**Background**

Owners of private pools up to 10 x 5 m want the floor, walls and waterline cleaned without brushing by hand. We need a tracked robotic pool cleaner that scrubs, vacuums and filters under water. It is fed by cable from our existing poolside control box. Planned volume is 30,000 a year.

**Goals**

- Travel at 0.18 m/s or more and climb tiled walls.
- Draw at least 14 m³/h of water.
- Hold back leaves as well as silt down to 80 microns, and carry 1 kg of wet dirt.
- Give 3 N m at the driving axle of each track.
- Run for up to 3 hours at a time.
- When held at the surface, drain to 2 litres or less within 5 seconds.
- Let the owner empty the filter and change worn scrubbing surfaces without tools.

**Constraints**

- At most 480 mm long, 460 mm wide, 335 mm high and 10.5 kg, without the cable.
- The lifting point takes 200 N upward.
- The control box gives 30 V DC and 150 W at most, cable losses included. The cable is 15 m long, 6.5 mm across at the robot, with two power cores of 1.5 mm² and one data core of 0.5 mm².
- Electrics sealed to IP68.
- A test finger 12 mm across must not reach whatever moves the water, with the robot open or shut.
- Chlorinated or salted water, sand, and sun on the poolside.
- The maker is a household-appliance firm with its own moulding, pressing, assembly and test halls. It buys castings, turned and wire parts, textiles, electronics and motors from outside suppliers.

---

## What the pool and the control box ask

A 230 mm wide inlet at 0.18 m/s passes once over 50 m² in 50 / (0.23 x 0.18) = 1,210 s, about 20 minutes. A 3 hour run holds almost nine such passes, but the walls need some of them, so random coverage is to be tested.

Power is the tightest limit. I give the pump 100 W, each track 19.2 W, the logic 1 W, and allow 9 W for the cable: 148 W in all. Nothing is left for a third drive or a second pump.

The other load cases are 3 N m at each track, 200 N on the handle, and 1 kg of dirt in the filter.

## Layout: choices that the limits settle

| Question | Chosen | Alternative | Why it loses |
|---|---|---|---|
| Track motors | Crosswise, one above the other | In line | Each is 110.5 mm long with its encoder, and 126 mm lies outboard of its face: 2 x 236.5 = 473 mm wide, over 460 |
| Drive to the wheel | Pinion in a ring gear, 16 to 56 teeth | Motor straight on the axle | 1.5 N m, where 3 is needed |
| Brushes | Driven by the wheels' ring gears | Own motors | No power left, and more shafts to seal |
| Hold on the wall | Pump jet aimed up and rearward | Second pump | Another 100 W |
| Filter access | Lid on top, canister lifts out | Hatch underneath | The owner must turn a wet 9.5 kg robot over |

Water enters a floor slot behind the front brushes and rises through a chimney into the canister. It passes a 150 micron and then a 60 micron mesh, and leaves through the pump and a nozzle in the lid. Leaves stay in the coarse basket, so they don't blind the fine one.

The nozzle's opening is 55 x 34 mm, or 1,470 mm². At 14 m³/h (3.9 l/s) the jet leaves at 2.6 m/s and pushes with 3.9 x 2.6 = 10 N. Its tilt of 28.5 degrees turns this into 9 N onto the surface and 5 N forward, which is upward on a wall. Two foam floats bring the weight under water down to an estimated 10 N. The tracks must then carry about 5 N on 9 N of pressure, a friction of 0.56.

## Two motors, two tracks, four brushes

The motors' axes lie 37.6 mm apart, which leaves 1.6 mm between 36 mm bodies. The lower one has its own sump in the motor box.

A wheel turns at 110 / 3.5 = 31.4 rpm. With 40 belt teeth of 10 mm, that is 0.21 m/s. The continuous rating is 3.8 N m at the wheel, with 7.5 N m at the current limit. At 7.5 N m the teeth carry 7.5 / 0.056 = 134 N, and the pinion's outer bush about 190 N. On 17 x 8.6 mm of HDPE that is 1.3 MPa.

Brush drag must fit into the 0.8 N m above the required 3. Through the gearing this leaves 0.23 N m for the two brushes of one side.

The TPU track is moulded 1.2 % short, in place of a tensioner. With a modulus near 25 MPa, each run pulls 4 x 42 x 0.012 x 25 = 50 N. The two runs load each hollow axle stub with 100 N, 27.5 mm from its foot: about 5 MPa. At 7.5 N m the belt's 118 N slackens one run, and TPU creeps; if teeth jump in a test, a tensioner must be added.

The brush fins sweep 0.3 mm past the track ribs. They scrub, and the tracks still carry the weight.

## Keeping 30 V dry

One box holds both gear motors, the board and the pump motor. A 3 mm O-ring lies in a groove 2.2 mm deep, which squeezes it by 27 %. Ten screws close the cover, and a rib over the ring stiffens it. If the cover lifts 0.3 mm between screws, an estimate, 17 % remains before tolerances and creep.

Each drive shaft runs in a 6803 ball bearing just inside a twin-lip seal. The pump shaft has two such seals in a row. At 0.25 N m and 2,800 rpm the pump motor gives 73 W from 92 W, so 19 W becomes heat. Its aluminium nose passes the cover into the pump's inflow and carries that heat away.

Inlet bars less than 11 mm apart, and outlet vanes with a ring that leaves 11.1 mm, keep a 12 mm finger off the impeller.

The cable comes with its boot and plug fitted. Three pairs of teeth in a screwed clamp take the pull, and the clamp's fork locks the boot. Leads to the pump and tracks are fused separately.

## Lifting, draining, opening

The handle ends in ribbed cups on two 4.2 mm screws each. Two soft flaps, one behind the rear louvres and one in the floor, are held shut by suction and open by the water's weight. The rear flap is fixed along its lower edge; hung from the top, it would swing over its own outlet.

The lid opens 105 degrees and the canister lifts straight out. The brush skins are mats, buttoned round their cores by hand.

## Materials and processes at 30,000 a year

At this volume moulds suit nearly every own part. They ask for draft on the deep rigid shapes, fairly even walls, and edges where the mould halves can shut.

| Pieces | Material | Process |
|---|---|---|
| Shell, bands, handle, rear cap, rear panel, side covers, latch pad and lever | ASA, for sun | Injection moulding |
| Hull, drain grille, pump duct, roller cores, wheel discs, canister grip | ABS | Injection moulding |
| Side frames, motor box and cover, impeller, cable clamp | PP-GF30, stiff in water | Injection moulding |
| Wheels, flanges, pinions, roller supports | Acetal, runs wet without grease | Injection moulding |
| Wheel and pinion bushes, roller ends | HDPE | Injection moulding |
| Lid, canister top | PC | Injection moulding |
| Canister pane | PC | Die cutting |
| Baskets | PP, moulded onto the meshes | Injection moulding |
| Meshes | Polyester fabric | Die cutting |
| Tracks | TPU | Moulded endless |
| Brush skins, flaps, scraper, boot | TPE | Injection moulding |
| Floats | Closed-cell foam | Moulded |
| Drive shafts | Stainless 316 | Turned, milled, drilled, ground, coated |
| Latch pin | Stainless 316 | Cut from wire, knurled |
| Latch spring | Stainless 301 | Wound |
| Motor brackets, in the dry box | Stainless 304 | Stamped |
| Board | FR4 | Assembled and varnished |

Motors, bearings, seals, O-rings, connectors and stainless screws are bought.

## Assembly and service

1. Fit scraper, floor flap, roller supports, cores and side frames to the hull. The frames have slots with 1.8 mm of travel for the hull's bosses, which take up moulding scatter.
2. Build the motor block apart. Each drive shaft lines its motor up in the bearing before the bracket is screwed down, and its seal goes on last. Close the box, test it with air, and add impeller, duct and floats.
3. Set in the block, connect and clamp the cable, then fit pinions and wheels.
4. Set the canister in the hull. Build the shell with its lid and latch, lower it over the canister, and screw it on from below.
5. Stretch on the tracks, screw on the wheel flanges, clip on the side covers, and button on the brush skins.

## Check against the brief

| Target | Verdict |
|---|---|
| 480 x 460 x 335 mm | Met: 431 x 414 x 301 mm |
| 10.5 kg | Met: 9.5 kg |
| 0.18 m/s | Met: 0.21 m/s at the motor's rated speed |
| 3 N m per track | To be tested; 3.8 N m continuous, less the brushes' drag |
| 30 V, 150 W | Not shown: 148 W budgeted, but the cable's 0.4 ohm takes nearly 10 W, and the track bridges' losses are left out. The controller must get a cap on the total |
| 14 m³/h | To be tested; 16 estimated |
| Walls and waterline | To be tested; needs friction of 0.56, or bigger floats if wet tiles give less |
| Leaves, and silt to 80 microns | Not yet met; the meshes are 150 and 60 microns, but two 2 mm air holes in the canister's top let a little water past them, and more can slip by at its foot, as the lid leaves the canister 0.5 mm to rise off the hull's throat, and under its top, which has 0.15 mm of play on its catches. Before release, each hole must get a valve that shuts once the air is out, the foot a soft seal that follows this rise, and the top a soft seal against the baskets' rim |
| 1 kg of dirt | To be tested with a clogged mesh |
| 3 hour run | To be tested for heat |
| Draining in 5 s | To be tested, also with clogged meshes; under 4 s to 1 litre estimated |
| 200 N lift | To be tested; about 15 MPa and 2 mm estimated |
| IP68 | To be tested, at a depth and time the buyer has yet to name |
| Chlorine, salt, sand, sun | Not shown; the latch spring must be 316 in place of 301, the lid a UV-stabilised PC, and the acetal tested in chlorine |
| 12 mm finger | Met: 11.1 mm at most |
| Filter and brushes without tools | Met: latch, canister catches and brush buttons open by hand |

These weak spots stay open:

- The power budget has under 2 W to spare.
- Brushes that drag more than 0.23 N m per side cut into the continuous track torque. Their drag must be measured, and the fins softened if it is higher.
- The box seal depends on the cover staying flat. Its lift must be worked out with creep, and screws added if it exceeds 0.3 mm.
- The hull holds an estimated 16 litres, so a robot snatched out full pulls more than 200 N. It must drain at the surface first. An owner in a hurry won't wait, so before release the handle and all that ties it to the hull must be worked out and pull-tested for (9.5 + 1 + 16) x 9.81 = 260 N plus the jerk. The model doesn't have these changes yet: its handle is still the one worked out for 200 N, and its canister still lacks the air-hole valves and the soft seals at its foot and under its top.
- The wet gears run in sand, with wide backlash and no grease. They need a wear test, and a shield if they fail it.
- The lid's rib roots are sharp, which makes them notches in PC. They must be rounded.
- A 20 N push on the open lid's nose stresses the rear cap to an estimated 36 MPa. ASA yields at about 45 MPa, which leaves too little for notches: the cap needs more ribs.

design.py (build123d, millimetres) builds the pieces and their assembly, and ends with product, the parts list, where each made piece names the folder of its shop programs. Its other words: bodies: what moves as one, the first standing still; joins: how the copies of a body hold; joints: a tree, each at 0 in the pose drawn; after: joints that move first; holds_by: the pair that keeps a setting, or hand, or load; couples: gears, screws, belts and cables; springs: their two ends; cables: drawn only; order: each copy with the way it comes from, and how far; show: about six seconds of the product at work; comes_out: pulls right out; in_place: wound, tied or threaded where it sits; limbs: a latch, tab or flap that bends as part of its piece; yearly: how many are made in a year; spec: the ratings, loads, sizes and flows of such a product; drives: what moves each axis; tools: tool points with their payload. Part 1 of 4:

FILE: design.py
import functools
import math
from itertools import accumulate

from build123d import *

# Tracked pool cleaning robot. The front is toward -y, the robot's left toward +x.

FAR = 300  # reach of trimming bodies
GAP = 0.3  # seams between the skin's pieces
DRAFT = 1
SHUT_OFF = 4  # lean of the edges at which a mould's halves shut on each other
PILOT, BOSS = 0.8, 2.15  # hole and boss of a thread-forming screw, in screw diameters
UP, DOWN = (0, 0, 1), (0, 0, -1)
CUT, KEEP = Mode.SUBTRACT, Mode.INTERSECT

# ---- The skin that shell, bands, cap and lid are cut from.
# Rings from the skirt to the roof: height, rise toward the rear, share of the roof's crown, half width, narrowing toward the rear,
# front, rear, front and rear corner radius, front and rear bulge.
SKIN = [
    (20, 0, 0, 210, 0, -225, 224, 84, 78, 11, 17),
    (50, 0, 0, 208, 0, -219, 219, 80, 74, 11, 17),
    (80, 0, 0, 206, 0, -213, 214, 76, 70, 11, 17),
    (108, 0, 0, 203, 0, -207, 209, 70, 64, 11, 16),
    (134, 0, 0, 196, 0, -201, 205, 60, 56, 12, 15),
    (150, 0.01, 0, 181, 0, -196, 201, 52, 48, 12, 14),
    (164, 0.05, 0, 163, 0.01, -193, 197, 47, 41, 8, 13),
    (183, 0.11, 0, 149, 0.035, -189, 191, 44, 37, 6, 12),
    (208, 0.095, 0, 139, 0.035, -175, 186, 38, 33, 15, 11),
    (232, 0.08, 0, 132, 0.03, -159, 182, 33, 30, 21, 10),
    (257, 0.075, 0.6, 124, 0.015, -138, 178, 31, 28, 20, 8),
    (269.5, 0.065, 1, 112, 0.005, -116, 173, 31, 26, 16, 7),
    (274, 0.058, 1, 92, 0, -88, 163, 30, 24, 10, 6),
    (274.5, 0.058, 1, 76, 0, -61, 151, 25, 20, 8, 5),
    (274.5, 0.058, 1, 60, 0, -32, 138, 20, 16, 6, 4),
    (274.5, 0.058, 1, 46, 0, -3, 126, 15, 12, 5, 3),
    (274.5, 0.058, 1, 34, 0, 22, 115, 11, 9, 4, 2),
    (274.5, 0.058, 1, 24, 0, 42, 106, 8, 6, 3, 2),
    (274.5, 0.058, 1, 16, 0, 58, 99, 5, 4, 2, 1),
    (275.2, 0.039, 0, 9, 0, 70, 93, 3, 2, 1, 1),
]
CROWN_ACROSS, CROWN_ALONG = 0.00085, 0.00012
SHELL_WALL, BAND_WALL, LID_WALL = 2.8, 2.7, 2.5
SHELL_HALF, LID_HALF = 183, 144.3  # narrow lands on the widest edges
REBATE = 3  # the shell steps in under bands, cap and lid
SKIRT_REAR = [(0, 91), (69, 92), (103, 97), (132, 107), (154, 122), (170, 137), (183, 149)]  # lower edge, x and z
SKIRT_FRONT = [(0, 87), (100, 87), (113, 91), (134, 110), (154, 126), (170, 138), (183, 149)]
SKIRT_AT_BOOT = [(0, 87), (70, 87), (83, 89), (112, 116), (140, 131), (170, 140), (183, 149)]
BAND_FOOT, BAND_FOOT_RISE, BAND_FOOT_BEND = 183, 0.14, 80  # height at y = 0, slope, and where it curves up
BAND_TOP, BAND_TOP_RISE, BAND_TOP_BEND = 202, 0.093, 75
BAND_LAND = 0.6  # the band's lower edge is blunt where the skin flares
CAP_Z, CAP_FRONT, CAP_REAR = 251, 133, 155  # seam between band and rear cap
CAP_SEAM = 0.6  # it takes the stub of the cap's sprue
CAP_REAR_EDGE = [(183, 274)]
LID_REAR_EDGE = [(149, 275), (157, 283)]
LIP = 11  # the shell's deck above the band
REAR_DECK = 266
BAY = [(121, -124), (121, 85), (92, 150)]  # half of the opening under the lid
SCOOP = [(117, 56, -182, 12), (120, 70, -168, 18), (128, 82, -155, 22), (142, 91.5, -147, 22), (160, 96.6, -144, 16), (190, 98.6, -142.5, 10), (225, 100, -141, 8)]  # z, half width, back, corner
BADGE_FIELD = (62, 97, 0.5)  # shallow field under the scoop: half width, lower edge, depth
HANDLE_HALF, HANDLE_WALL = 96, 3
HANDLE_ROWS = [(148, -194.5, -210, -156.5, -175.3), (190, -169.5, -185.5, -157, -176)]  # z; front at the ends and in the middle; back likewise
CORNER_FLOOR, HANDLE_SEAT, HANDLE_LUG, HANDLE_SCREWS = 184, 170, 4.2, [(104.5, -168), (104.5, -152.3)]
HANDLE_LUG_PLAN = [(94, -180), (112.6, -180), (112.6, -145.2), (97.5, -145.2), (94, -159)]
BAND_LUGS = [(119, -152, CORNER_FLOOR), (131, -92, 190), (128, 60, 204)]  # screw and seat height
BAND_LUG_HIGH = 5
CAP_WELL_D, CAP_WELL_DEEP, CAP_WELL_WALL = 8.4, 7, 2.4  # where the cap is low, its bosses reach down into the deck
CAP_WELLS = [(x, 158, REAR_DECK - CAP_WELL_DEEP) for x in (-89, 89)]
CAP_SCREWS = [(x, 162, REAR_DECK) for x in (-48, 48)] + CAP_WELLS  # one on either side of each hinge
SHELL_SCREWS = [(x, y) for x in (149, -149) for y in (-70, 70)]
CATCH = (14, 191, 196.5)  # window for the latch's hook: half width, sill, lintel

# ---- Lid and latch
HINGE_Y, HINGE_Z, HINGE_X, HINGE_ARM, HINGE_BLADE, HINGE_PIN = 165, 267.5, 68, 16, 3.4, (3, 24)
HINGE_NECK, HINGE_LEG, LID_OPEN = (19.3, 27.3), (-82, 3, 4.6), 105  # radii; the leg's angle, and its widths ahead and behind
BROW_Y, BROW_Z = -140, 218
LID_RIB_X, LID_RIB_DEEP = 97, 8
LID_FRAME, LID_SCALLOP, LID_VENTS = (112, -72, 84), 54, (-77.5, -66.5)  # rib over the canister: half width, front, rear; its radius round the pump; air holes
LID_STOPS = (-80, 6, 72)
HOLD_DOWN_X, HOLD_DOWN_Y, HOLD_DOWN_GAP = 45, 46, 0.5  # the lid keeps the canister on the throat
PUMP_Y = 81
NOZZLE = [(83, 272, 38, 38, 0), (88.5, 285, 35, 30.5, 14), (97, 291, 30, 20, 28.5)]  # y, z, half width, half length, tilt
NOZZLE_RING = 50
LATCH_Y, LATCH_Z, LATCH_HALF, LATCH_PIN = -120, 258, 31.5, (3, 72)
LATCH_EAR_X, LATCH_PIN_PRESS = 24, 0.02
LATCH_ARC = [(-111, 266.5), (-131, 258), (-149, 239)]
LATCH_NICHE = [(-106, 285), (-106.6, 250), (-124, 236), (-139.8, BROW_Z), (-139.3, 190), (-190, 190), (-190, 285)]
LATCH_SCREWS, LATCH_SEAT, LATCH_SCREW_Z = (-15, 15), -134, 243.5
SPRING_WIRE, SPRING_R, SPRING_COILS, SPRING_PITCH, SPRING_LEGS, SPRING_TILT, SPRING_PRELOAD = 0.8, 2.3, 14, 0.9, (17, 8), 22, 60
SPRING_HALF = SPRING_COILS * SPRING_PITCH / 2
SPRING_SLOT, SPRING_CHEEK = 2, 1.6  # the seat of its long leg

# ---- Rear panel and drain
PANEL = [(0, 258), (66, 255), (101, 189), (67, 125), (0, 122)]
PANEL_PROUD = 2.3
VENT_HALF, VENT_Z, VENT_HIGH, VENT_BULGE = 62, 203, 42, 9
VENT_BARS, BAR_PITCH, DRAIN_WINDOW = 6, 16.5, (59, -15, 25)  # upright bars behind the louvres; the shell's window behind them
LOUVRES, LOUVRE_PITCH, LOUVRE_PROUD = (65, 69, 70, 69, 65), 11, 7  # half widths
PANEL_SCREWS = [(x, z) for x in (-74, 74) for z in (183, 221)]
GRILLE_Y, GRILLE_WALL, FLAP = 172, 2.6, 1.5
GRILLE_BACK, GRILLE_LOW, GRILLE_HIGH = 168, 153.5, 236  # the tray in which the rear flap swings
DRAIN_PLUGS, DRAIN_PLUG_Z = (-45, -15, 15, 45), 161  # the rear flap is held at its lower edge: pressed open, it leaves the upper louvres free

# ---- Tracks and gears
WHEELBASE, AXLE_Z = 290, 70
TRACK_IN, TRACK_WIDE = 156.5, 42
BELT_PITCH, WHEEL_GROOVES, BELT_T, BELT_TOOTH = 10, 40, 4, (3.2, 3.2, 5.7)  # the tooth's height, tip and foot
BELT_SIZE = 0.988  # the loop is moulded 1.2 % short; stretched to the wheels' pitch, each run pulls 50 N
PITCH_R = WHEEL_GROOVES * BELT_PITCH / (2 * math.pi)  # the middle of the belt's band, about which it bends
RIM_R = PITCH_R - BELT_T / 2
BELT_TURN = WHEEL_GROOVES * BELT_PITCH / 2
BELT_RUN = BELT_SIZE * (WHEELBASE + BELT_TURN) - BELT_TURN  # as moulded, the ends have the wheels' radius and the runs are short
WHEEL_X, WHEEL_WEB, RIM_END, RIM_BORE, SPOKES = 156, 2.5, 195, 56, 6
WHEEL_FILLET, FLANGE_FILLET, RIM_LEAD = 1.2, 1, 0.8  # inside corners; the rim's lead-in clears the flange's
FLANGE_R, FLANGE_T, FLANGE_SCREW_R, FLANGE_SCREWS = 61, 2.6, 48, 3
MODULE, RING_TEETH, PINION_TEETH, BACKLASH = 2, 56, 16, 0.35
MESH = MODULE * (RING_TEETH - PINION_TEETH) / 2
ROLLER_ANGLE, DRIVE_ANGLE = -45, {1: 135, -1: 191}  # where the pinions stand in the ring gear; the left gear motor lies above the right one
ROLLER_Y, ROLLER_Z = WHEELBASE / 2 + MESH * math.cos(math.radians(ROLLER_ANGLE)), AXLE_Z + MESH * math.sin(math.radians(ROLLER_ANGLE))
DRIVES = {s: (WHEELBASE / 2 + MESH * math.cos(math.radians(a)), AXLE_Z + MESH * math.sin(math.radians(a))) for s, a in DRIVE_ANGLE.items()}  # y and z
HULL_HALF, FRAME_WALL, DRUM_R = 134, 3, 65
GEAR_X, GEAR_WIDE = 143, 12
SLEEVE_D, SLEEVE_X, TANG_D, TANG_FLATS, TANG_LONG = 17, 118, 12, 9, 12
BUSH_D, BUSH_PRESS, STUB_D, STUB_END, HUB_D = 22, 0.06, 22, 190, 28
PEDESTAL, DRUM_RIBS, DRUM_SCREWS = 16, (-10, 30, 100, 275), (70, 235)  # height of the stub's foot; angles of ribs and screws round it
FRAME_EAR, FRAME_BOSS = (95, 128), (9, 13)  # y and z of the ears' screws; the hull's bosses, across and long
FRAME_SLOT, FRAME_EASE = 1.8, 0.6  # the sockets' travel along the frame, and the upper ones' extra width, for the scatter of two mouldings
RIB_FILLET = 0.8  # at the roots of ribs and bosses
CLIP_POSTS, CLIP_SPAN, CLIP_SEAT, CLIP_BARB = (-48, 48), 15, 186.5, 0.7
COVER_X, COVER_R, COVER_CROWN, COVER_FIELD, COVER_WALL = 199.5, 62.5, 7.5, 25, 2.4

# ---- Rollers
ROLLER_X, ROLLER_LONG, CORE_R, SLEEVE_R = 6, 123, 24.5, 27
FIN_R = 42  # the fins sweep 0.3 mm past the tracks' ribs: they scrub the floor, and the tracks carry the weight
FIN_ROWS, FIN_LONG, FIN_PERIOD, FIN_STEP = 16, 42, 60, 7.5
ROLLER_PEGS, SEAM_TABS = (11, ROLLER_LONG / 2, ROLLER_LONG - 11), (15, 46, 77, 108)
SEAM, TAB_NECK, TAB_HEAD, TAB_STEPS = 1.1, 11, 18, (-11, 3.4, 11.5)  # the seam's width; where a tab's neck starts, and its head starts and ends
SEAM_STUDS = [SEAM_TABS[0] + k * (SEAM_TABS[1] - SEAM_TABS[0]) / 2 for k in range(2 * len(SEAM_TABS) - 1)]
FLOOD_HOLES, FLOOD_R, FLOOD_D = 6, 18, 5  # they let the air out of a roller and the water in
SUPPORT_HALF, SUPPORT_PIN, SUPPORT_TOP, SUPPORT_SCREWS = 4, 10, 88, (13, 25)

# ---- Hull
FLOOR_Z, HULL_END, HULL_RIM, HULL_WALL, ARCH_R = 12, 170, 152, 2.6, 44.5
THROAT = [(FLOOR_Z, 115, -105, -74), (116, 76, -99, -77)]  # z, half width, front, back
SHELL_PLAY = 0.25  # between hull and shell, so that the pump draws through the inlet
SCRAPER_Y, SCRAPER_SCREWS, SCRAPER_SPIGOT = -60, (-85, 0, 85), 2.2
BOOT_AT, BOOT_LEAN, BOOT_HIGH, CABLE_D = (-119, -201, 104), 15, 76, 6.5
PORT_AT, PORT_R, PORT_LONG, PORT_NECK = (-119.7, 107), 10.5, 11, 8  # the boot's slot in the front wall, which passes the plug
FORK_Y, FORK_T = -167.5, 3
CLAMP_AT, CLAMP_SPAN, CLAMP_T, CLAMP_SQUEEZE, CLAMP_TEETH = (-116.5, -138, 104), 8.5, 3, 1.5, (-9, 0, 9)
FLOOR_DRAIN_Y = 64

# ---- Motor block
BOX_HALF, BOX_FRONT, BOX_REAR, BOX_FLOOR, BOX_RIM, BOX_WALL, BOX_FLANGE = 105, 32, 139, 67.5, 121, 3, 15
SUMP_END, SUMP_FRONT, SUMP_FLOOR, SUMP_HEEL = 45, 83, 37.5, (125, 53)
CORD, GROOVE_DEEP, GROOVE_WIDE, GROOVE_OUT, GROOVE_FILLET = 3, 2.2, 4, 2.5, 0.6
BOX_RIB = 5.5  # height of the ribs on the box's cover
BOX_SCREWS = [*[(x, y) for x in (-97, -35, 35, 97) for y in (BOX_FRONT - 10.5, BOX_REAR + 10.5)], (-BOX_HALF - 10.5, 80), (BOX_HALF + 10.5, 80)]
FOOT_D, FOOT_LONG, FOOT_SOCKET = 9.4, 12.5, 3
FOOT_SLOT, FOOT_EASE = 1.2, 0.4  # the left sockets' travel across the hull, and the front ones' extra width
BOX_FEET = [(x, y, (SUMP_FLOOR if x < SUMP_END and y > SUMP_FRONT else BOX_FLOOR) - FOOT_LONG) for x in (-72, 72) for y in (52, 100)]
GEARMOTOR_FACE = 81
BRACKET_T, BRACKET_WIDE, BRACKET_LOW, BRACKET_FOOT, BRACKET_HOLES = 1.5, 31, 19.5, 15, (10, 11.5)
SHAFT_D, SHAFT_X, SET_SCREW_X, SEAL_X, SADDLE_X = 17, 86, 92, 109, {1: 55, -1: -20}
DRIVE_BEARING, DRIVE_SEAL, PUMP_SEAL, SEAL_LEAD = (17, 26, 5), (17, 30, 7), (8, 22, 7), (1, 2.7)  # ball bearing 6803; seals and their lead-in to DIN 3760
CRUSH_RIBS = (12, 0.1, 0.25)  # round the bearing: their number, how far it crushes them, and the room between them
TOWER_R, TOWER_TOP, PUMP_FACE, PUMP_D, PUMP_LONG, PUMP_PCD, PUMP_FLANGE = 46.5, 200, 186, 64, 72, 74, 6
NOSE_D, NOSE_HIGH, NOSE_RING, NOSE_GROOVE = 53, 16, (48, 3), (48.6, 4, 8)  # the motor's nose, its O-ring, and the groove's bottom, width and height
DUCT_Z, DUCT_R, DUCT_WALL, DUCT_WAIST, DUCT_TOP, DUCT_SCREW_R, VANES = 213, 37, 2.2, 243, 268.5, 43, 9
GUARD_R, GUARD_HIGH, GUARD_BARS = 25, 8, 24  # a ring between the vanes and bars round the inlet keep fingers out
IMPELLER_Z, IMPELLER_R, IMPELLER_HIGH, BLADES, BLADE_SWEEP = 217, 35.5, 20, 3, -100
FLOAT_AT, FLOAT_HIGH, DESICCANT_AT = (85, 120), 87, (92, 57)
BOARD_Y, BOARD_Z, BOARD_LONG, BOARD_WIDE, BOARD_T, BOARD_HOLES = 60, 79, 150, 44, 1.6, (140, 34)
SOCKETS = {"supply": (-58, -10), "pump": (58, -10), "left": (-30, 16), "right": (30, 16)}  # on the board
VH_PITCH = 3.96  # JST VH
INLET_AT, PLUG_FOOT, PLUG_BEND, PLUG_ARM = (-68, 62), -4.5, 26, 29  # M12 socket and angled plug, IEC 61076-2-101

# ---- Planetary gear motor 36 mm, from its data sheet
GEARMOTOR_D = 36  # gearbox diameter
GEARMOTOR_MOTOR = 35.8  # motor diameter
GEARMOTOR_GEAR = 39.5  # gearbox length, longer with each stage
GEARMOTOR_CAN = 57  # motor length behind it
GEARMOTOR_ENC = 14  # encoder's length behind the motor, without its plug; 0 without one
GEARMOTOR_SHAFT = 8  # shaft diameter
GEARMOTOR_FLAT = 7  # shaft thickness at the flat
GEARMOTOR_CUT = 15  # length of the flat
GEARMOTOR_E = 20  # shaft length from the front face
GEARMOTOR_BOSS = 22  # centring boss diameter
GEARMOTOR_BH = 2.5  # centring boss height
GEARMOTOR_PCD = 28  # bolt circle
GEARMOTOR_N = 4  # tapped holes
GEARMOTOR_MS = 3  # thread of the holes
GEARMOTOR_DEEP = 7  # depth of the holes

# ---- Canister
BASKET_FLOOR, BASKET_KNEE, BASKET_RIM = 35, 222, 232
BASKET_HALF, BASKET_FRONT, BASKET_HEEL, BASKET_REAR = (100, 110), -70, -52, 87
BASKET_WALL, MESH_T, NEST = 2, 0.3, 6.5  # the meshes are woven polyester, of 150 microns in the coarse basket and 60 in the fine one
SCALLOP_R, SCALLOP_FLARE = 56, 8
CHIMNEY_HALF, CHIMNEY_FRONT, WEIR = 84, -113, 200
INLET_PLUGS, INLET_PLUG_Y = (-60, -20, 20, 60), -105
TOP_WALL, TOP_SKIRT, TOP_Z, TOP_RISE = 2.3, 227, 249, 0.04
TOP_FILLET, BASKET_BREAK = 1, 0.4  # the top's inside corners, and the baskets' edges that lie in them
CATCH_Y, CATCH_Z, CATCH_BARB = -33, 217, 1.2
SNOUT_Y, SNOUT_Z, SNOUT_SLOPE, SNOUT_SKIRT = -75, 231, 0.5, 8  # the top falls away over the chimney, which leaves 28 mm for the fingers under the grip
GRIP_Y, GRIP_X, GRIP_SEAT, GRIP_TOP = -92, 62, 230.5, 258
TOP_VENTS = [(x, 79.8) for x in (-85, 85)]  # air holes at the hood's highest edge


# ---------------------------------------------------------------- plain bodies

def block(x0, x1, y0, y1, z0, z1):
    (x0, x1), (y0, y1), (z0, z1) = sorted((x0, x1)), sorted((y0, y1)), sorted((z0, z1))
    return Solid.make_box(x1 - x0, y1 - y0, z1 - z0, Plane((x0, y0, z0)))


def lean(height, draft=DRAFT):
    return abs(height) * math.tan(math.radians(draft))


def peg(at, d, length, way=UP, draft=DRAFT):
    """A boss, pin or hole of diameter d at its foot, which narrows along its way."""
    plane = Plane(at, z_dir=way)
    return Solid.make_cone(d / 2, d / 2 - lean(length, draft), length, plane) if draft else Solid.make_cylinder(d / 2, length, plane)


def pad(x0, x1, y0, y1, z0, z1, r=0, draft=DRAFT, plane=Plane.XY):
    """A rib, pad or pocket with that outline at z0, which narrows toward z1."""
    with BuildPart() as body:
        with BuildSketch(plane.offset(z0)):
            with Locations(((x0 + x1) / 2, (y0 + y1) / 2)):
                RectangleRounded(abs(x1 - x0), abs(y1 - y0), r) if r else Rectangle(abs(x1 - x0), abs(y1 - y0))
        if draft:
            less = 2 * lean(z1 - z0, draft)
            with BuildSketch(plane.offset(z1)):
                with Locations(((x0 + x1) / 2, (y0 + y1) / 2)):
                    RectangleRounded(abs(x1 - x0) - less, abs(y1 - y0) - less, max(r - less / 2, 0.3)) if r else Rectangle(abs(x1 - x0) - less, abs(y1 - y0) - less)
            loft(ruled=True)
        else:
            extrude(amount=z1 - z0)
    return body.part


def slab(points, start, end, plane=Plane.YZ, r=0, taper=0):
    """An outline, drawn out from start to end along the plane's normal."""
    with BuildPart() as body:
        with BuildSketch(plane.offset(start)) as outline:
            with BuildLine():
                Polyline(*points, close=True)
            make_face()
            if r:
                fillet(outline.vertices(), r)
        extrude(amount=abs(end - start), dir=plane.z_dir * (1 if end > start else -1), taper=taper)
    return body.part


def turned(points, at=(0, 0, 0)):
    """A body of revolution from (radius, height) points."""
    with BuildPart() as body:
        with BuildSketch(Plane.XZ):
            with BuildLine():
                Polyline(*points, close=True)
            make_face()
        revolve(axis=Axis.Z)
    return body.part.moved(Location(at))


def pilot(at, d, deep, way=DOWN):
    return peg(at, PILOT * d, deep, way, 0.55)


def through(at, d, long, way=UP):
    return peg(at, d, long, way, draft=0)


def oval(steps, travel, at=(0, 0, 0)):
    """A hole or boss through (radius, height) steps, drawn out along x by travel."""
    if not travel:
        return turned([(0, steps[0][1]), *steps, (0, steps[-1][1])], at)
    with BuildPart() as body:
        for r, z in steps:
            with BuildSketch(Plane.XY.offset(z)):
                SlotCenterToCenter(travel, 2 * r)
        loft(ruled=True)
    return body.part.moved(Location(at))


def inside_corners(part, least=50):
    """The edges at which two faces close a hollow corner, turning by so many degrees or more."""
    first, corners = {}, ShapeList()
    for face in part.faces():
        for edge in face.edges():
            normal = face.normal_at(edge @ 0.5)
            if edge in first and first[edge].get_angle(normal) > least and first[edge].cross(normal).dot(edge % 0.5) > 0:
                corners.append(edge)
            first[edge] = normal
    return corners


def both_sides(half):
    return [*half, *[(-x, y) for x, y in reversed(half) if x]]


def polar(r, degrees):
    return r * math.cos(math.radians(degrees)), r * math.sin(math.radians(degrees))


# ---------------------------------------------------------------- the skin

def ring(z, rise, crown, half, narrowing, front, rear, r_front, r_rear, bulge_front, bulge_rear):
    def end(tip, r, bulge):
        way = 1 if tip < rear else -1
        side_y = tip + way * (bulge + 1.15 * r)
        side_x = half - narrowing * side_y
        start = side_x - r
        a, b, c = Vector(start, tip + way * bulge * 0.6), Vector(side_x, tip + way * bulge * 0.6 * (1 + 2 * r / start)), Vector(side_x, side_y)
        corner = [(a * (1 - t) ** 2 + b * 1.7 * t * (1 - t) + c * t * t) / (1 - 0.3 * t * (1 - t)) for t in (0, 0.25, 0.5, 0.75, 1)]
        return [Vector(start * t, tip + way * bulge * 0.6 * t * t) for t in (0, 0.4, 0.75)] + corner

    nose, tail = end(front, r_front, bulge_front), end(rear, r_rear, bulge_rear)[::-1]
    left = nose + [nose[-1] + (tail[0] - nose[-1]) * t for t in (0.15, 0.5, 0.85)] + tail
    plan = [(p.X, p.Y) for p in left] + [(-p.X, p.Y) for p in left[-2:0:-1]]
    return [Vector(x, y, z + rise * y - crown * (CROWN_ACROSS * x * x + CROWN_ALONG * y * y)) for x, y in plan]


@functools.cache
def skin(depth):
    """The solid under the outer skin, so far below it."""
    rings = [ring(*row) for row in SKIN]
    middle = rings[len(rings) // 2]
    run = [0, *accumulate((b - a).length for a, b in zip(middle, middle[1:] + middle[:1]))]
    wires = []
    for k, points in enumerate(rings):
        inner = []
        for j, p in enumerate(points):
            around = (points[(j + 1) % len(points)] - p).normalized() + (p - points[j - 1]).normalized()
            if k == 0:
                out = around.cross(Vector(0, 0, 1))
            elif k == len(rings) - 1:
                out = Vector(0, 0, 1)
            else:
                out = around.cross((rings[k + 1][j] - p).normalized() + (p - rings[k - 1][j]).normalized())
            inner.append(p - out.normalized() * depth)
        wires.append(Wire([Edge.make_spline(inner, periodic=True, parameters=run)]))
    return Solid.make_loft(wires)


def over_line(height, rise, bend, top, edge, lower):
    """All that lies above and ahead of a line of the side view: a slope, a bend up to the cap's seam, and an edge across the roof."""
    with BuildPart() as zone:
        with BuildSketch(Plane.YZ):
            with BuildLine():
                slope = Line((-FAR, height - rise * FAR), (bend, height + rise * bend))
                TangentArc(slope @ 1, top, tangent=slope % 1)
                Polyline(top, *edge, (edge[-1][0], 340), (-FAR, 340), slope @ 0)
            make_face()
            if lower:
                offset(amount=lower, kind=Kind.INTERSECTION)
        extrude(amount=FAR, both=True)
    return zone.part


def band_zone(lower=0):
    return over_line(BAND_FOOT, BAND_FOOT_RISE, BAND_FOOT_BEND, (CAP_REAR, CAP_Z), CAP_REAR_EDGE, lower)


def lid_zone(lower=0):
    return over_line(BAND_TOP, BAND_TOP_RISE, BAND_TOP_BEND, (CAP_FRONT, CAP_Z), LID_REAR_EDGE, lower)


def deck_zone(lower=0):
    return over_line(BAND_TOP + LIP, BAND_TOP_RISE, BAND_TOP_BEND, (CAP_FRONT - 4, REAR_DECK), [(FAR, REAR_DECK)], lower)


def band_top(y):
    return BAND_TOP + BAND_TOP_RISE * y


def under_skirt(higher=0):
    """All that lies below the shell's lower edge."""
    with BuildPart() as zone:
        for right, left, way in ((SKIRT_REAR, SKIRT_REAR, -1), (SKIRT_AT_BOOT, SKIRT_FRONT, 1)):
            with BuildSketch(Plane.XZ):
                with BuildLine():
                    for side, points in ((-1, right), (1, left)):
                        edge = [(side * x, z + higher) for x, z in points]
                        Line(edge[0], edge[1])
                        Spline(*edge[1:], tangents=[(side, 0.05), (side, 0.9)])
                    (x, z), = left[-1:]
                    Polyline((x, z + higher), (FAR, z + higher), (FAR, 0), (-FAR, 0), (-FAR, z + higher), (-x, z + higher))
                make_face()
            extrude(amount=way * FAR)
    return zone.part


def scoop(grown=0):
    """The hollow behind the handle."""
    with BuildPart() as hollow:
        for k, (z, half, back, r) in enumerate(SCOOP):
            out, down = [(0.2, 1), (0.45, 0.9), (0.8, 0.6), (0.95, 0.25), (1, 0), (1, 0), (1, 0)][k]
            with BuildSketch(Plane.XY.offset(z - grown * down)):
                with Locations((0, back + grown * out)):
                    RectangleRounded(2 * (half + grown * out), 120, r + grown * out, align=(Align.CENTER, Align.MAX))
        loft()
    return hollow.part


# ---------------------------------------------------------------- shell, bands, handle and cap

def lug_pockets(grown=0):
    """Seats in the shell's deck for the lugs of the bands and the handle."""
    pockets = []
    for s in (1, -1):
        pockets.append(pad(s * 86, s * (127 + grown), -200, -143.5 + grown, 230, CORNER_FLOOR - grown, 3 + grown))
        pockets.append(pad(s * 86, s * (113.3 + grown), -199, -144.5 + grown, CORNER_FLOOR + 1, HANDLE_SEAT - grown, 1.5 + grown))
        pockets += [pad(s * 110, s * 160, y - 7 - grown, y + 7 + grown, 230, z - grown) for x, y, z in BAND_LUGS[1:]]
    return pockets


@functools.cache
def shell_body(depth):
    with BuildPart() as upper:
        add(skin(depth + REBATE))
        add(deck_zone(depth), mode=CUT)
        add(lug_pockets(depth), mode=CUT)
    with BuildPart() as body:
        add(skin(depth))
        add(band_zone(depth), mode=CUT)
        add(upper.part)
        add(scoop(depth), mode=CUT)
    return body.part


def drain_window():
    half, low, high = DRAIN_WINDOW
    return pad(-half, half, VENT_Z + low, VENT_Z + high, -FAR, -176.5, 8, 0, Plane.XZ)


def boot_relief():
    x, y, z = BOOT_AT
    return pad(x - 29, x + 10.5, y - 30, y + 12.5, 180, 100, 12)


def make_shell():
    with BuildPart() as posts:
        add([peg((x, y, 200), BOSS * 4.2 + 0.4, 200 - HULL_RIM, DOWN, 0.6) for x, y in SHELL_SCREWS])
        add(skin(SHELL_WALL / 2), mode=KEEP)
        add(band_zone(-20), mode=CUT)
        add(band_zone(SHELL_WALL / 2) - skin(REBATE + SHELL_WALL / 2), mode=CUT)
    with BuildPart() as field:
        half, foot, deep = BADGE_FIELD
        add(pad(-half, half, foot, 140, 190, FAR, 8, 0, Plane.XZ))
        add(skin(deep), mode=CUT)
    with BuildPart() as shell:
        add(shell_body(0))
        add(field.part, mode=CUT)
        add(shell_body(SHELL_WALL), mode=CUT)
        add(under_skirt(), mode=CUT)
        add(block(-SHELL_HALF, SHELL_HALF, -FAR, FAR, 0, FAR), mode=KEEP)
        add(slab(both_sides(BAY), 170, 280, Plane.XY, 12, 0.6), mode=CUT)
        add(boot_relief(), mode=CUT)
        add(posts.part)
        add([pilot((x, y, HULL_RIM), 4.2, 22 + 0.06 * y, UP) for x, y in SHELL_SCREWS], mode=CUT)
        for s in (1, -1):
            seats = [((s * x, y, z), 3.5, 10) for x, y, z in BAND_LUGS] + [((s * x, y, HANDLE_SEAT), 4.2, 12.6) for x, y in HANDLE_SCREWS]
            add([peg((x, y, z - 1), BOSS * d, deep + 1, DOWN) for (x, y, z), d, deep in seats])
            add([pilot(at, d, deep) for at, d, deep in seats], mode=CUT)
        add([block(x - HINGE_ARM / 2 - 0.7, x + HINGE_ARM / 2 + 0.7, 140, 172.3, REAR_DECK - 12, REAR_DECK + 1) for x in (HINGE_X, -HINGE_X)], mode=CUT)
        add([peg((x, y, REAR_DECK - 1), CAP_WELL_D + 2 * CAP_WELL_WALL, CAP_WELL_DEEP + SHELL_WALL - 1, DOWN) for x, y, z in CAP_WELLS])
        add([peg((x, y, REAR_DECK), CAP_WELL_D, CAP_WELL_DEEP, DOWN) for x, y, z in CAP_WELLS], mode=CUT)
        add([through((x, y, z - 4), 4.5 if z < REAR_DECK else 4, 5) for x, y, z in CAP_SCREWS], mode=CUT)
        add(drain_window(), mode=CUT)
        add([through((x, 177, z), 8.6, 30, (0, 1, 0)) for x, z in PANEL_SCREWS], mode=CUT)
        add(block(-CATCH[0], CATCH[0], -150, -138.5, CATCH[1], CATCH[2]), mode=CUT)
    return shell.part


def band_lugs():
    (x, y, z), *others = BAND_LUGS
    return [pad(x - 5, x + 5, -175, y + 5, z, z + 12)] + [pad(x - 5, 150, y - 5, y + 5, z, z + 12) for x, y, z in others]


def band_plan():
    """Upright on the skin's outline just above the band's lower edge."""
    foot = Plane((0, 0, BAND_FOOT + GAP + BAND_LAND), x_dir=(1, 0, 0), z_dir=(0, -BAND_FOOT_RISE, 1))
    outline = section(skin(0), foot, mode=Mode.PRIVATE).face()
    return Solid.extrude(outline.moved(Location((0, 0, -5))), (0, 0, FAR))


@functools.cache
def make_left_band():
    with BuildPart() as lugs:
        add(band_lugs())
        add(skin(BAND_WALL / 2), mode=KEEP)
    with BuildPart() as band:
        add(skin(0))
        add(block(HANDLE_HALF + 0.4, FAR, -FAR, FAR, 100, CAP_Z), mode=KEEP)
        add(skin(BAND_WALL), mode=CUT)
        add(lugs.part)
        add(band_zone(-GAP), mode=KEEP)
        add(band_plan(), mode=KEEP)
        add(lid_zone(), mode=CUT)
        add([peg((x, y, z + 1), 7.6, BAND_LUG_HIGH - 1) for x, y, z in BAND_LUGS])
        add([through((x, y, z - 1), 4, 8) for x, y, z in BAND_LUGS], mode=CUT)
    return band.part


def make_right_band():
    with BuildPart() as band:
        add(make_left_band())
        mirror(about=Plane.YZ, mode=Mode.REPLACE)
    return band.part


def handle_body(depth):
    with BuildPart() as bar:
        for k, (z, front_end, front, back_end, back) in enumerate(HANDLE_ROWS):
            half, ahead = HANDLE_HALF - 0.45 * k - depth, 1.17 * depth
            with BuildSketch(Plane.XY.offset(z)):
                with BuildLine():
                    a = ThreePointArc((-half, front_end + ahead), (0, front + ahead), (half, front_end + ahead))
                    b = ThreePointArc((half, back_end - 1.5 * depth), (0, back - depth), (-half, back_end - 1.5 * depth))
                    Line(a @ 1, b @ 0)
                    Line(b @ 1, a @ 0)
                make_face()
        loft(ruled=True)
        add(lid_zone(depth), mode=CUT)
    return bar.part


def handle_lugs():
    """A ribbed cup at each end, which sits deep in the shell on two screws."""
    (x, front), (_, rear) = HANDLE_SCREWS
    with BuildPart() as lugs:
        for s in (1, -1):
            add(slab([(s * u, v) for u, v in HANDLE_LUG_PLAN[::s]], HANDLE_SEAT, CORNER_FLOOR + 2, Plane.XY, 0, 0.6))
            inboard, (x0, x1) = HANDLE_LUG_PLAN[0][0] + HANDLE_WALL, (x - 4.7, x + 5)
            cups = [[(inboard, front - 20), (x1, front - 20), (x1, front + 6.5), (inboard, front + 6.5)], [(inboard, rear - 6.2), (x1, rear - 6.2), (x1, rear + 4.5), (x0, rear + 4.5)]]
            add([slab([(s * u, v) for u, v in cup[::s]], CORNER_FLOOR + 3, HANDLE_SEAT + HANDLE_LUG, Plane.XY, 2, 0.6) for cup in cups], mode=CUT)
        add(skin(REBATE + 0.2), mode=KEEP)
    return lugs.part


def make_handle():
    with BuildPart() as handle:
        add(handle_body(0))
        add(handle_lugs())
        add(handle_body(HANDLE_WALL), mode=CUT)
        add(band_zone(), mode=KEEP)
        add([through((s * x, y, HANDLE_SEAT - 1), 4.6, 6) for s in (1, -1) for x, y in HANDLE_SCREWS], mode=CUT)
    return handle.part


def make_rear_cap():
    d, long = HINGE_PIN
    with BuildPart() as inside:
        add([peg((x, y, 290), BOSS * 3.5 + 0.8, 290 - z, DOWN) for x, y, z in CAP_SCREWS])
        ribs = [x + s * u for x in (HINGE_X, -HINGE_X) for s in (1, -1) for u in (HINGE_ARM / 2 + 1.6, long / 2 + 1.5)]  # saddles and end stops of the hinge pins
        add([pad(x - 1.25, x + 1.25, HINGE_Y - 14, HINGE_Y + 4.5, 280, REAR_DECK, draft=0.6) for x in ribs])
        tilt = math.radians(LID_OPEN - HINGE_LEG[0] - 180)
        stop = HINGE_Z + HINGE_LEG[1] / math.cos(tilt) + 14 * math.tan(tilt)
        add([pad(x - HINGE_ARM / 2 - 1.6, x + HINGE_ARM / 2 + 1.6, HINGE_Y - 14, HINGE_Y - 11.6, 280, stop, draft=0.6) for x in (HINGE_X, -HINGE_X)])  # the open lid's arms rest here
        add(skin(BAND_WALL / 2), mode=KEEP)
    with BuildPart() as cap:
        add(skin(0))
        add(block(-FAR, FAR, 100, FAR, CAP_Z + CAP_SEAM, FAR), mode=KEEP)
        add(skin(BAND_WALL), mode=CUT)
        add(inside.part)
        add(band_zone(-GAP), mode=KEEP)
        add(lid_zone(-GAP), mode=CUT)
        add([pilot(at, 3.5, 10.8, UP) for at in CAP_SCREWS], mode=CUT)
        seat = [(HINGE_Y - 5.4, REAR_DECK - 1), (HINGE_Y + d / 2 + 0.2, REAR_DECK - 1), (HINGE_Y + d / 2 + 0.15, REAR_DECK + d + 0.1), (HINGE_Y - 0.65, REAR_DECK + d + 0.1)]  # a ramp leads it over the pin
        add([slab(seat, x - long / 2, x + long / 2) for x in (HINGE_X, -HINGE_X)], mode=CUT)
        add([pad(x - HINGE_ARM / 2 - 0.3, x + HINGE_ARM / 2 + 0.3, HINGE_Y - 4, HINGE_Y + 3, REAR_DECK - 1, HINGE_Z + 3.9) for x in (HINGE_X, -HINGE_X)], mode=CUT)
    return cap.part


# ---------------------------------------------------------------- lid and latch

def nozzle(depth, past=0):
    with BuildPart() as cowl:
        for k, (y, z, half, long, tilt) in enumerate(NOZZLE):
            with BuildSketch(Plane((0, y, z)).rotated((-tilt, 0, 0)).offset([-1.5 * depth, 0, past][k])):
                Ellipse(half - depth, long - depth * (1 + 0.1 * k) - 0.01)
        loft()
    return cowl.part


def under_latch_arc(lower, half):
    """What lies under the latch's curve."""
    with BuildPart() as body:
        with BuildSketch(Plane.YZ):
            with BuildLine():
                top = ThreePointArc(*LATCH_ARC)
                a, b = top @ 0 - (top % 0) * 15, top @ 1 + (top % 1) * 30
                Polyline(top @ 1, b, (b.X, 180), (a.X, 180), a, top @ 0)
            make_face()
            if lower:
                offset(amount=-lower, kind=Kind.INTERSECTION)
        extrude(amount=half, both=True)
    return body.part


def latch_niche(grown=0):
    with BuildPart() as niche:
        with BuildSketch(Plane.YZ):
            Polygon(*[(y - 0.45 * grown * (z < BROW_Z), z) for y, z in LATCH_NICHE[::-1]], align=None)
            if grown:
                offset(amount=grown, kind=Kind.INTERSECTION)
        extrude(amount=50, both=True)
        half = LATCH_HALF + 1.6 + grown
        add(pad(-half, half, -220, -105 + grown, 290, 185, 13 + grown, 0.6), mode=KEEP)
    return niche.part


@functools.cache
def lid_body(depth, past=0):
    with BuildPart() as body:
        add(skin(depth))
        add(nozzle(depth, past))
        if not depth:
            add(pad(-LATCH_HALF - 4.5, LATCH_HALF + 4.5, -175, -102, BROW_Z - 1, 280, 16) & under_latch_arc(0.8, 50))
        add(latch_niche(depth), mode=CUT)
    return body.part


def under_brow(grown=0):
    mouth = pad(-HANDLE_HALF - 1.6 - grown, HANDLE_HALF + 1.6 + grown, -220, BROW_Y + grown, 170, BROW_Z + grown)
    return mouth + block(-60, 60, -150, -130, 170, band_top(BROW_Y) + LIP + 0.8 + grown)


def swan_neck():
    """The hinge arm's outline, which swings clear of the cap."""
    neck, (leg, ahead, behind) = HINGE_NECK, HINGE_LEG
    with BuildSketch() as outline:
        with Locations((HINGE_Y, HINGE_Z)):
            Circle(neck[1])
            Circle(neck[0], mode=CUT)
            Polygon((0, 0), polar(40, 158), (-40, -40), polar(40, leg), align=None, mode=KEEP)
            Polygon(*[Vector(polar(r, leg)) + Vector(polar(v, leg + 90)) for r, v in ((0, -ahead), (neck[1] - 1, -ahead), (neck[1] - 0.2, 0), (neck[1] - 3, behind - 1), (neck[0] - 2, behind), (0, ahead))], align=None)
            Circle(3.5)
            Polygon((-20, 10), (-52, 10), polar(neck[1], 215), polar(neck[0] + 1, 190), align=None)
            Polygon((-19.5, 3.3), (-17.2, 6.7), (-17, 10), (-22, 10), align=None)
            Circle(HINGE_PIN[0] / 2 + 0.15, mode=CUT)
    return outline.sketch


def hinge_blade(x):
    with BuildPart() as blade:
        extrude(Plane.YZ.offset(x - HINGE_BLADE / 2) * swan_neck(), amount=HINGE_BLADE, dir=(1, 0, 0))
        add([slab([(x + s * HINGE_BLADE / 2, 279), (x + s * (HINGE_BLADE / 2 - 0.4), 238), (x + s * 5, 238), (x + s * 5, 279)], -200, -100, Plane.XZ) for s in (1, -1)], mode=CUT)
    return blade.part


def lid_frame(grown, z0, z1):
    """The outline of the rib that frames the canister; it narrows toward z1."""
    half, front, rear = LID_FRAME
    more = grown + lean(z1 - z0, 0.52) * (z0 < z1)
    return pad(-half - more, half + more, front - more, rear + more, z0, z1, 7 + more, 0.52) - peg((0, PUMP_Y, z1), 2 * (LID_SCALLOP - more + lean(z1 - z0, 0.52)), abs(z1 - z0), (0, 0, z0 - z1), 0.52)


def make_lid():
    blades = [hinge_blade(s * HINGE_X + k * (HINGE_ARM - HINGE_BLADE) / 2) for s in (1, -1) for k in (-1, 0, 1)]
    with BuildPart() as ribs:
        add([pad(s * LID_RIB_X - 1.15, s * LID_RIB_X + 1.15, BROW_Y + 1, 132, 275, 210, draft=0.52) for s in (1, -1)])
        add(lid_frame(1.15, 285, 225) - lid_frame(-1.15, 224, 286))
        add([pad(s * HINGE_X + k * (HINGE_ARM - HINGE_BLADE) / 2 - 1, s * HINGE_X + k * (HINGE_ARM - HINGE_BLADE) / 2 + 1, LID_FRAME[2] + 14 * abs(k), 125, 285, 255, draft=0.52) for s in (1, -1) for k in (-1, 0, 1)])
        add(skin(LID_RIB_DEEP), mode=CUT)
        for s in (1, -1):
            add(pad(s * (LATCH_HALF + 2.2), s * 140, BROW_Y + 0.2, BROW_Y + 2.9, 255, 190, draft=0.52))  # closes the suction chamber in front
            add(pad(s * (LID_RIB_X + 0.8), s * (LID_RIB_X + 3.4), -180, BROW_Y + 2, 245, 190, draft=0.52))
            add([pad(s * 128, s * 150, y - 1, y + 1, 240, 200, draft=0.52) for y in LID_STOPS])
            add(pad(s * HOLD_DOWN_X - 1, s * HOLD_DOWN_X + 1, GRIP_Y - 6, GRIP_Y + 6, 275, GRIP_TOP + HOLD_DOWN_GAP, draft=0.52))
            add(pad(s * LID_RIB_X - 1.15, s * LID_RIB_X + 1.15, HOLD_DOWN_Y - 6, HOLD_DOWN_Y + 6, 275, TOP_Z + 1 + TOP_RISE * (HOLD_DOWN_Y + 6) + HOLD_DOWN_GAP, draft=0.52))
        add([blade & block(-FAR, FAR, 100, HINGE_Y - 15, 262, FAR) for blade in blades])
        add(turned([(DUCT_R - 0.2, 282), (DUCT_R, DUCT_TOP + 0.5), (DUCT_R + 2, DUCT_TOP + 0.5), (DUCT_R + 2.2, 282)], (0, PUMP_Y, 0)))
        add(skin(LID_WALL / 2), mode=KEEP)
        add(deck_zone(), mode=KEEP)
    with BuildPart() as bead:
        add(turned([(NOZZLE_RING - 3.2, 270), (NOZZLE_RING - 2, 285), (NOZZLE_RING - 1, 285), (NOZZLE_RING + 0.4, 270)], (0, PUMP_Y, 0)))
        add(skin(-PANEL_PROUD), mode=KEEP)
    with BuildPart() as lid:
        add(lid_body(0))
        add(bead.part)
        add(lid_body(LID_WALL, 1), mode=CUT)
        add(lid_zone(-2 * GAP), mode=KEEP)
        add(under_brow(), mode=CUT)
        add(block(-LID_HALF, LID_HALF, -FAR, FAR, 100, 2 * FAR), mode=KEEP)
        add(ribs.part)
        add([blade - block(-FAR, FAR, 100, HINGE_Y - 15, 266, FAR) for blade in blades])
        rest = LATCH_Y - SPRING_R - SPRING_WIRE / 2
        add(pad(-10, 10, rest - 2, rest + 0.15, 234.6, 244.5))  # the spring's leg bears here
        add([pad(s * SPRING_SLOT / 2 - SPRING_HALF, s * (SPRING_SLOT / 2 + SPRING_CHEEK) - SPRING_HALF, rest - 0.5, rest + 3, 236.5, 244.5) for s in (1, -1)])  # cheeks keep it from sliding along the pin
        add([through((-45, LATCH_Y, LATCH_Z), LATCH_PIN[0] + 0.2, 90, (1, 0, 0))] + [through((0, y, 260), 2, 20) for y in LID_VENTS], mode=CUT)
    return lid.part


def latch_plan():
    rear, front = LATCH_ARC[0][0], -175
    return slab(both_sides([(LATCH_HALF + 0.25, front), (LATCH_HALF - 0.4, rear)]), 200, 280, Plane.XY, 12)

def make_latch_pad():
    with BuildPart() as inside:
        add([peg((x, -155, LATCH_SCREW_Z), 7, 155 + LATCH_SEAT, (0, 1, 0)) for x in LATCH_SCREWS])
        for s in (1, -1):
            with BuildSketch(Plane.YZ.offset(s * LATCH_EAR_X - 2)):
                with Locations((LATCH_Y, LATCH_Z)):
                    Circle(4)
                    Polygon((0, -4), (0, 12), (-20, 12), (-20, -4.4), align=None)
            add(extrude(amount=4, mode=Mode.PRIVATE) & pad(s * LATCH_EAR_X - 1.7, s * LATCH_EAR_X + 1.7, 250, 275, 141, 115, draft=0.6, plane=Plane.XZ))
        add(under_latch_arc(1.2, 40), mode=KEEP)
    with BuildPart() as cap:
        add(under_latch_arc(0, 40))
        add(under_latch_arc(2.4, 41), mode=CUT)
        add(inside.part)
        add(latch_plan(), mode=KEEP)
        add(block(-40, 40, -200, -90, 170, LATCH_ARC[-1][1] + 0.5), mode=CUT)
        add([pilot((x, LATCH_SEAT, LATCH_SCREW_Z), 2.9, 7.7, (0, -1, 0)) for x in LATCH_SCREWS], mode=CUT)
        add(through((-40, LATCH_Y, LATCH_Z), LATCH_PIN[0] - LATCH_PIN_PRESS, 80, (1, 0, 0)), mode=CUT)
    return cap.part


def make_latch_pin():
    """Knurled in one ear of the pad; it turns in the lid."""
    return dowel(*LATCH_PIN)


LEVER_FRONT = [(LATCH_SEAT, 248), (LATCH_SEAT, 239.3), (-149.6, 238.2), (-161.5, 221), (-146.6, 209), (-146, 186)]
LEVER_BACK = [(-143.4, 186), (-143.9, 210.3), (-157.8, 221.6), (-148.1, 235.6), (LATCH_SEAT + 2.4, 236.8), (LATCH_SEAT + 2.4, 248)]


def make_latch_lever():
    with BuildPart() as lever:
        add(slab(LEVER_FRONT + LEVER_BACK, -40, 40))
        fillet(inside_corners(lever.part, 45).sort_by(Axis.Z)[:-1], 1.2)
        fillet(inside_corners(lever.part), 0.6)  # under the pad's bosses
        add(pad(-LATCH_HALF, LATCH_HALF, 186.1, 270, 120, 170, 7, 0.55, Plane.XZ), mode=KEEP)
        add([slab([(s * 22, 239.6), (s * 40, 239.6), (s * 40, 250), (s * 22, 250)], 125, 140, Plane.XZ) for s in (1, -1)], mode=CUT)
        add(slab([(-144.5, 197), (-142.2, CATCH[2] - 0.3), (-139.8, CATCH[2] - 1.1), (-139.8, 194.6), (-144.5, 189.6)], 2 - CATCH[0], CATCH[0] - 2))  # hook with its lead-in
        add([through((x, LATCH_SEAT - 1, LATCH_SCREW_Z), 3.3, 5, (0, 1, 0)) for x in LATCH_SCREWS], mode=CUT)
    return lever.part


def make_latch_spring():
    r, high = SPRING_WIRE / 2, (SPRING_COILS + (90 - SPRING_TILT) / 360) * SPRING_PITCH
    with BuildPart() as spring:
        with BuildSketch(Plane.XZ):
            with Locations((SPRING_R, 0)):
                SlotCenterToCenter(high, SPRING_WIRE, rotation=90)
        revolve(axis=Axis.Z)
        add(through((-SPRING_R, 0, -high / 2), 2 * r - 0.02, SPRING_LEGS[0], (0, -1, 0)))
        add(through((*polar(SPRING_R, 90 + SPRING_TILT), high / 2), 2 * r - 0.02, SPRING_LEGS[1], (*polar(1, SPRING_TILT), 0)))
    return spring.part


# ---------------------------------------------------------------- rear panel and drain

def vent(start, end):
    with BuildPart() as hole:
        with BuildSketch(Plane.XZ.offset(-start)) as outline:
            with Locations((0, VENT_Z)):
                Rectangle(2 * VENT_HALF, VENT_HIGH + 2 * VENT_BULGE + 2)
            r = (VENT_HALF ** 2 + VENT_BULGE ** 2) / (2 * VENT_BULGE)
            for s in (1, -1):
                with Locations((0, VENT_Z + s * (VENT_HIGH / 2 + VENT_BULGE - r))):
                    Circle(r, mode=KEEP)
            fillet([v for v in outline.vertices() if abs(v.X) > VENT_HALF - 0.1], 6)
        extrude(amount=start - end)
    return hole.part


def make_rear_panel():
    with BuildPart() as louvres:
        for k, half in enumerate(LOUVRES):
            z = VENT_Z + (k - len(LOUVRES) // 2) * LOUVRE_PITCH
            add(pad(-half, half, z - 1.6, z + 1.6, -175, -210, 1, plane=Plane.XZ))
        add(skin(-LOUVRE_PROUD), mode=KEEP)
    with BuildPart() as openings:
        add(vent(170, 220))
        with Locations((0, 195, VENT_Z)):
            with GridLocations(BAR_PITCH, 0, VENT_BARS, 1):
                Box(1.8, 60, 2 * VENT_HIGH, mode=CUT)
    with BuildPart() as bosses:
        add([peg((x, 200, z), BOSS * 3.5 + 0.6, 200 - GRILLE_Y - GRILLE_WALL, (0, -1, 0)) for x, z in PANEL_SCREWS])
        add(skin(-PANEL_PROUD / 2), mode=KEEP)
    with BuildPart() as panel:
        with BuildSketch(Plane.XZ.offset(-170)) as outline:
            with BuildLine():
                top, shoulder, tip, foot, bottom = PANEL
                ThreePointArc(shoulder, top, (-shoulder[0], shoulder[1]))
                ThreePointArc(foot, bottom, (-foot[0], foot[1]))
                for s in (1, -1):
                    Polyline(*[(s * x, z) for x, z in (shoulder, tip, foot)])
            make_face()
            fillet(outline.vertices(), 18)
        extrude(amount=-50)
        add(skin(-PANEL_PROUD), mode=KEEP)
        add(openings.part, mode=CUT)
        add(louvres.part)
        add(skin(-0.1), mode=CUT)
        add(bosses.part)
        add([pilot((x, GRILLE_Y + GRILLE_WALL, z), 3.5, 7.8 + 0.17 * (PANEL_SCREWS[1][1] - z), (0, 1, 0)) for x, z in PANEL_SCREWS], mode=CUT)
    return panel.part


def drain_holes():
    """Windows under a drain flap, and the holes for its plugs, which lie on y = 0."""
    with BuildSketch() as holes:
        with Locations((0, 28)):
            with GridLocations(BAR_PITCH, 24, VENT_BARS + 1, 2):
                RectangleRounded(14, 21, 1.5)
        with Locations(*[(x, 0) for x in DRAIN_PLUGS]):
            Circle(1.6)
    return holes.sketch


def drain_place():
    return Plane((0, GRILLE_BACK + GRILLE_WALL, DRAIN_PLUG_Z), x_dir=(-1, 0, 0), z_dir=(0, 1, 0)).location


def grille_tray(depth, start, end):
    """The tray's outline, so far inside it, between two y; it narrows toward the end."""
    half = VENT_HALF + 6.5 - depth
    return pad(-half, half, GRILLE_LOW + depth, GRILLE_HIGH - depth, -start, -end, 11 - depth, 0.6, Plane.XZ)


def make_drain_grille():
    with BuildPart() as grille:
        add([grille_tray(0, GRILLE_Y, end) for end in (GRILLE_BACK, 205)])
        add(skin(SHELL_WALL + 0.1), mode=KEEP)
        with BuildSketch(Plane.XZ.offset(-GRILLE_Y)):
            for x, z in PANEL_SCREWS:
                with Locations((x - math.copysign(2, x), z)):
                    RectangleRounded(14, 10, 3)
        extrude(amount=-GRILLE_WALL)
        add(grille_tray(2.3, 205, GRILLE_BACK + GRILLE_WALL), mode=CUT)
        extrude(drain_place() * drain_holes(), amount=GRILLE_WALL, dir=(0, -1, 0), mode=CUT)
        add([through((x, GRILLE_Y - 1, z), 4, 5, (0, 1, 0)) for x, z in PANEL_SCREWS], mode=CUT)
    return grille.part


def flap(half, ahead, behind, plugs, wall):
    """A soft flap on z = 0, with pull-through plugs that pass a wall beneath it."""
    with BuildPart() as sheet:
        add(pad(-half, half, -ahead, behind, 0, FLAP, 3, 0))
        add([turned([(0, 0.5), (1.5, 0.5), (1.5, -wall - 0.05), (2.2, -wall - 0.05), (1, -wall - 3), (0, -wall - 3)], (x, 0, 0)) for x in plugs])
    return sheet.part


def make_drain_flap():
    return flap(60, 4, 53, DRAIN_PLUGS, GRILLE_WALL)


# ---------------------------------------------------------------- tracks, wheels and gears
# These pieces are built about z, which points outboard; z = 0 is the hull's side.

def out(x):
    return x - HULL_HALF


def gear_outline(teeth, root, tip, fat):
    """Involute teeth of 20 degrees between two radii, thicker by fat on each flank. A tooth stands on +x."""
    pitch, angle = MODULE * teeth / 2, math.radians(20)
    base = pitch * math.cos(angle)
    involute = lambda r: math.tan(a := math.acos(min(base / r, 1))) - a
    half = lambda r: math.degrees(math.pi / 2 / teeth + fat / pitch + involute(pitch) - involute(r))
    low, edges = max(root, base), []
    for k in range(teeth):
        at = lambda r, s, n=k: Vector(polar(r, n * 360 / teeth + s * half(r)))
        for s in (-1, 1):
            edges.append(Edge.make_three_point_arc(at(low, s), at((low + tip) / 2, s), at(tip, s)))
            if root < low:
                edges.append(Edge.make_line(at(root, s), at(low, s)))
        edges += [Edge.make_line(at(tip, -1), at(tip, 1)), Edge.make_line(at(root, 1), at(root, -1, k + 1))]
    return Face(Wire(edges))


def gear(teeth, root, tip, fat, z0, z1):
    """A toothed body that is a little slimmer at z1, for draft."""
    less = lean(z1 - z0, 0.6)
    return Solid.make_loft([gear_outline(teeth, root - d, tip - d, fat - d).outer_wire().moved(Location((0, 0, z))) for z, d in ((z0, 0), (z1, less))], ruled=True)


def along_belt(run):
    """A place on the belt's pitch line, from the top of the front wheel; x along the belt, y outward from the wheel's centre."""
    half, run = divmod(BELT_SIZE * (run - WHEELBASE / 2) + BELT_RUN / 2, BELT_RUN + BELT_TURN)
    return Rot(0, 0, 180 * half) * Location((min(run, BELT_RUN) - BELT_RUN / 2, 0), -180 * max(run - BELT_RUN, 0) / BELT_TURN)


def make_track():
    """Drawn as moulded, so a little into its wheels. The teeth stop short of both edges, and run between each wheel's web and flange."""
    count, (high, tip, foot) = 2 * WHEELBASE // BELT_PITCH + WHEEL_GROOVES, BELT_TOOTH
    inner, outer = RIM_R, RIM_R + BELT_T
    with BuildPart() as ribs:
        with BuildSketch(Plane.YZ):
            with BuildLine():
                Polyline((outer - 1, 0.4), (outer + 0.6, 0.4), (AXLE_Z, 2.5), (AXLE_Z, TRACK_WIDE - 3.5), (outer + 0.6, TRACK_WIDE - 0.4), (outer - 1, TRACK_WIDE - 0.4), close=True)
            make_face()
        extrude(amount=5, both=True)
        add(slab([(-4, outer - 1.2), (4, outer - 1.2), (1.5, AXLE_Z + 0.2), (-1.5, AXLE_Z + 0.2)], -1, TRACK_WIDE + 1, Plane.XY), mode=KEEP)
    with BuildPart() as track:
        with BuildSketch():
            SlotCenterToCenter(BELT_RUN, 2 * outer)
            SlotCenterToCenter(BELT_RUN, 2 * inner, mode=CUT)
        extrude(amount=TRACK_WIDE)
        with BuildSketch(Plane.XY.offset(WHEEL_X + WHEEL_WEB + 0.3 - TRACK_IN)):
            with Locations([along_belt(k * BELT_PITCH) for k in range(count)]):
                Polygon((-tip / 2, inner - high), (tip / 2, inner - high), (foot / 2, inner), (foot / 2, inner + 1), (-foot / 2, inner + 1), (-foot / 2, inner), align=None)
        extrude(amount=RIM_END - WHEEL_X - WHEEL_WEB - 0.6)
        with Locations([along_belt((k + 0.5) * BELT_PITCH) for k in range(0, count, 2)]):
            add(ribs.part)
    return track.part


WEB = out(WHEEL_X)  # the wheel's web, and its mould's parting
HUB_FOOT, HUB_END = PEDESTAL + 3, out(STUB_END - 0.4)
FLANGE_HOLES = [polar(FLANGE_SCREW_R, k * 360 / FLANGE_SCREWS) for k in range(FLANGE_SCREWS)]


def hub_bore(z):
    return HUB_D / 2 + 0.2 - lean(z - HUB_FOOT, 0.55)


def rim_flute(start, end):
    """A round-bottomed groove in the rim's bore, on +x."""
    with BuildPart() as flute:
        for z, less in ((start, lean(end - start, 0.55)), (end, 0)):
            with BuildSketch(Plane.XY.offset(z)) as section:
                Polygon(*[(r - less, s * (half - less / 2)) for r, half, s in ((RIM_BORE - 1, 2, -1), (RIM_R - 2.5, 0.8, -1), (RIM_R - 2.5, 0.8, 1), (RIM_BORE - 1, 2, 1))], align=None)
                fillet(section.vertices().group_by(Axis.X)[-1], 0.7)
        loft(ruled=True)
        fillet(flute.edges().group_by(Axis.Z)[0].filter_by(lambda e: (e @ 0.5).X > RIM_BORE - 1), 0.5)
    return flute.part
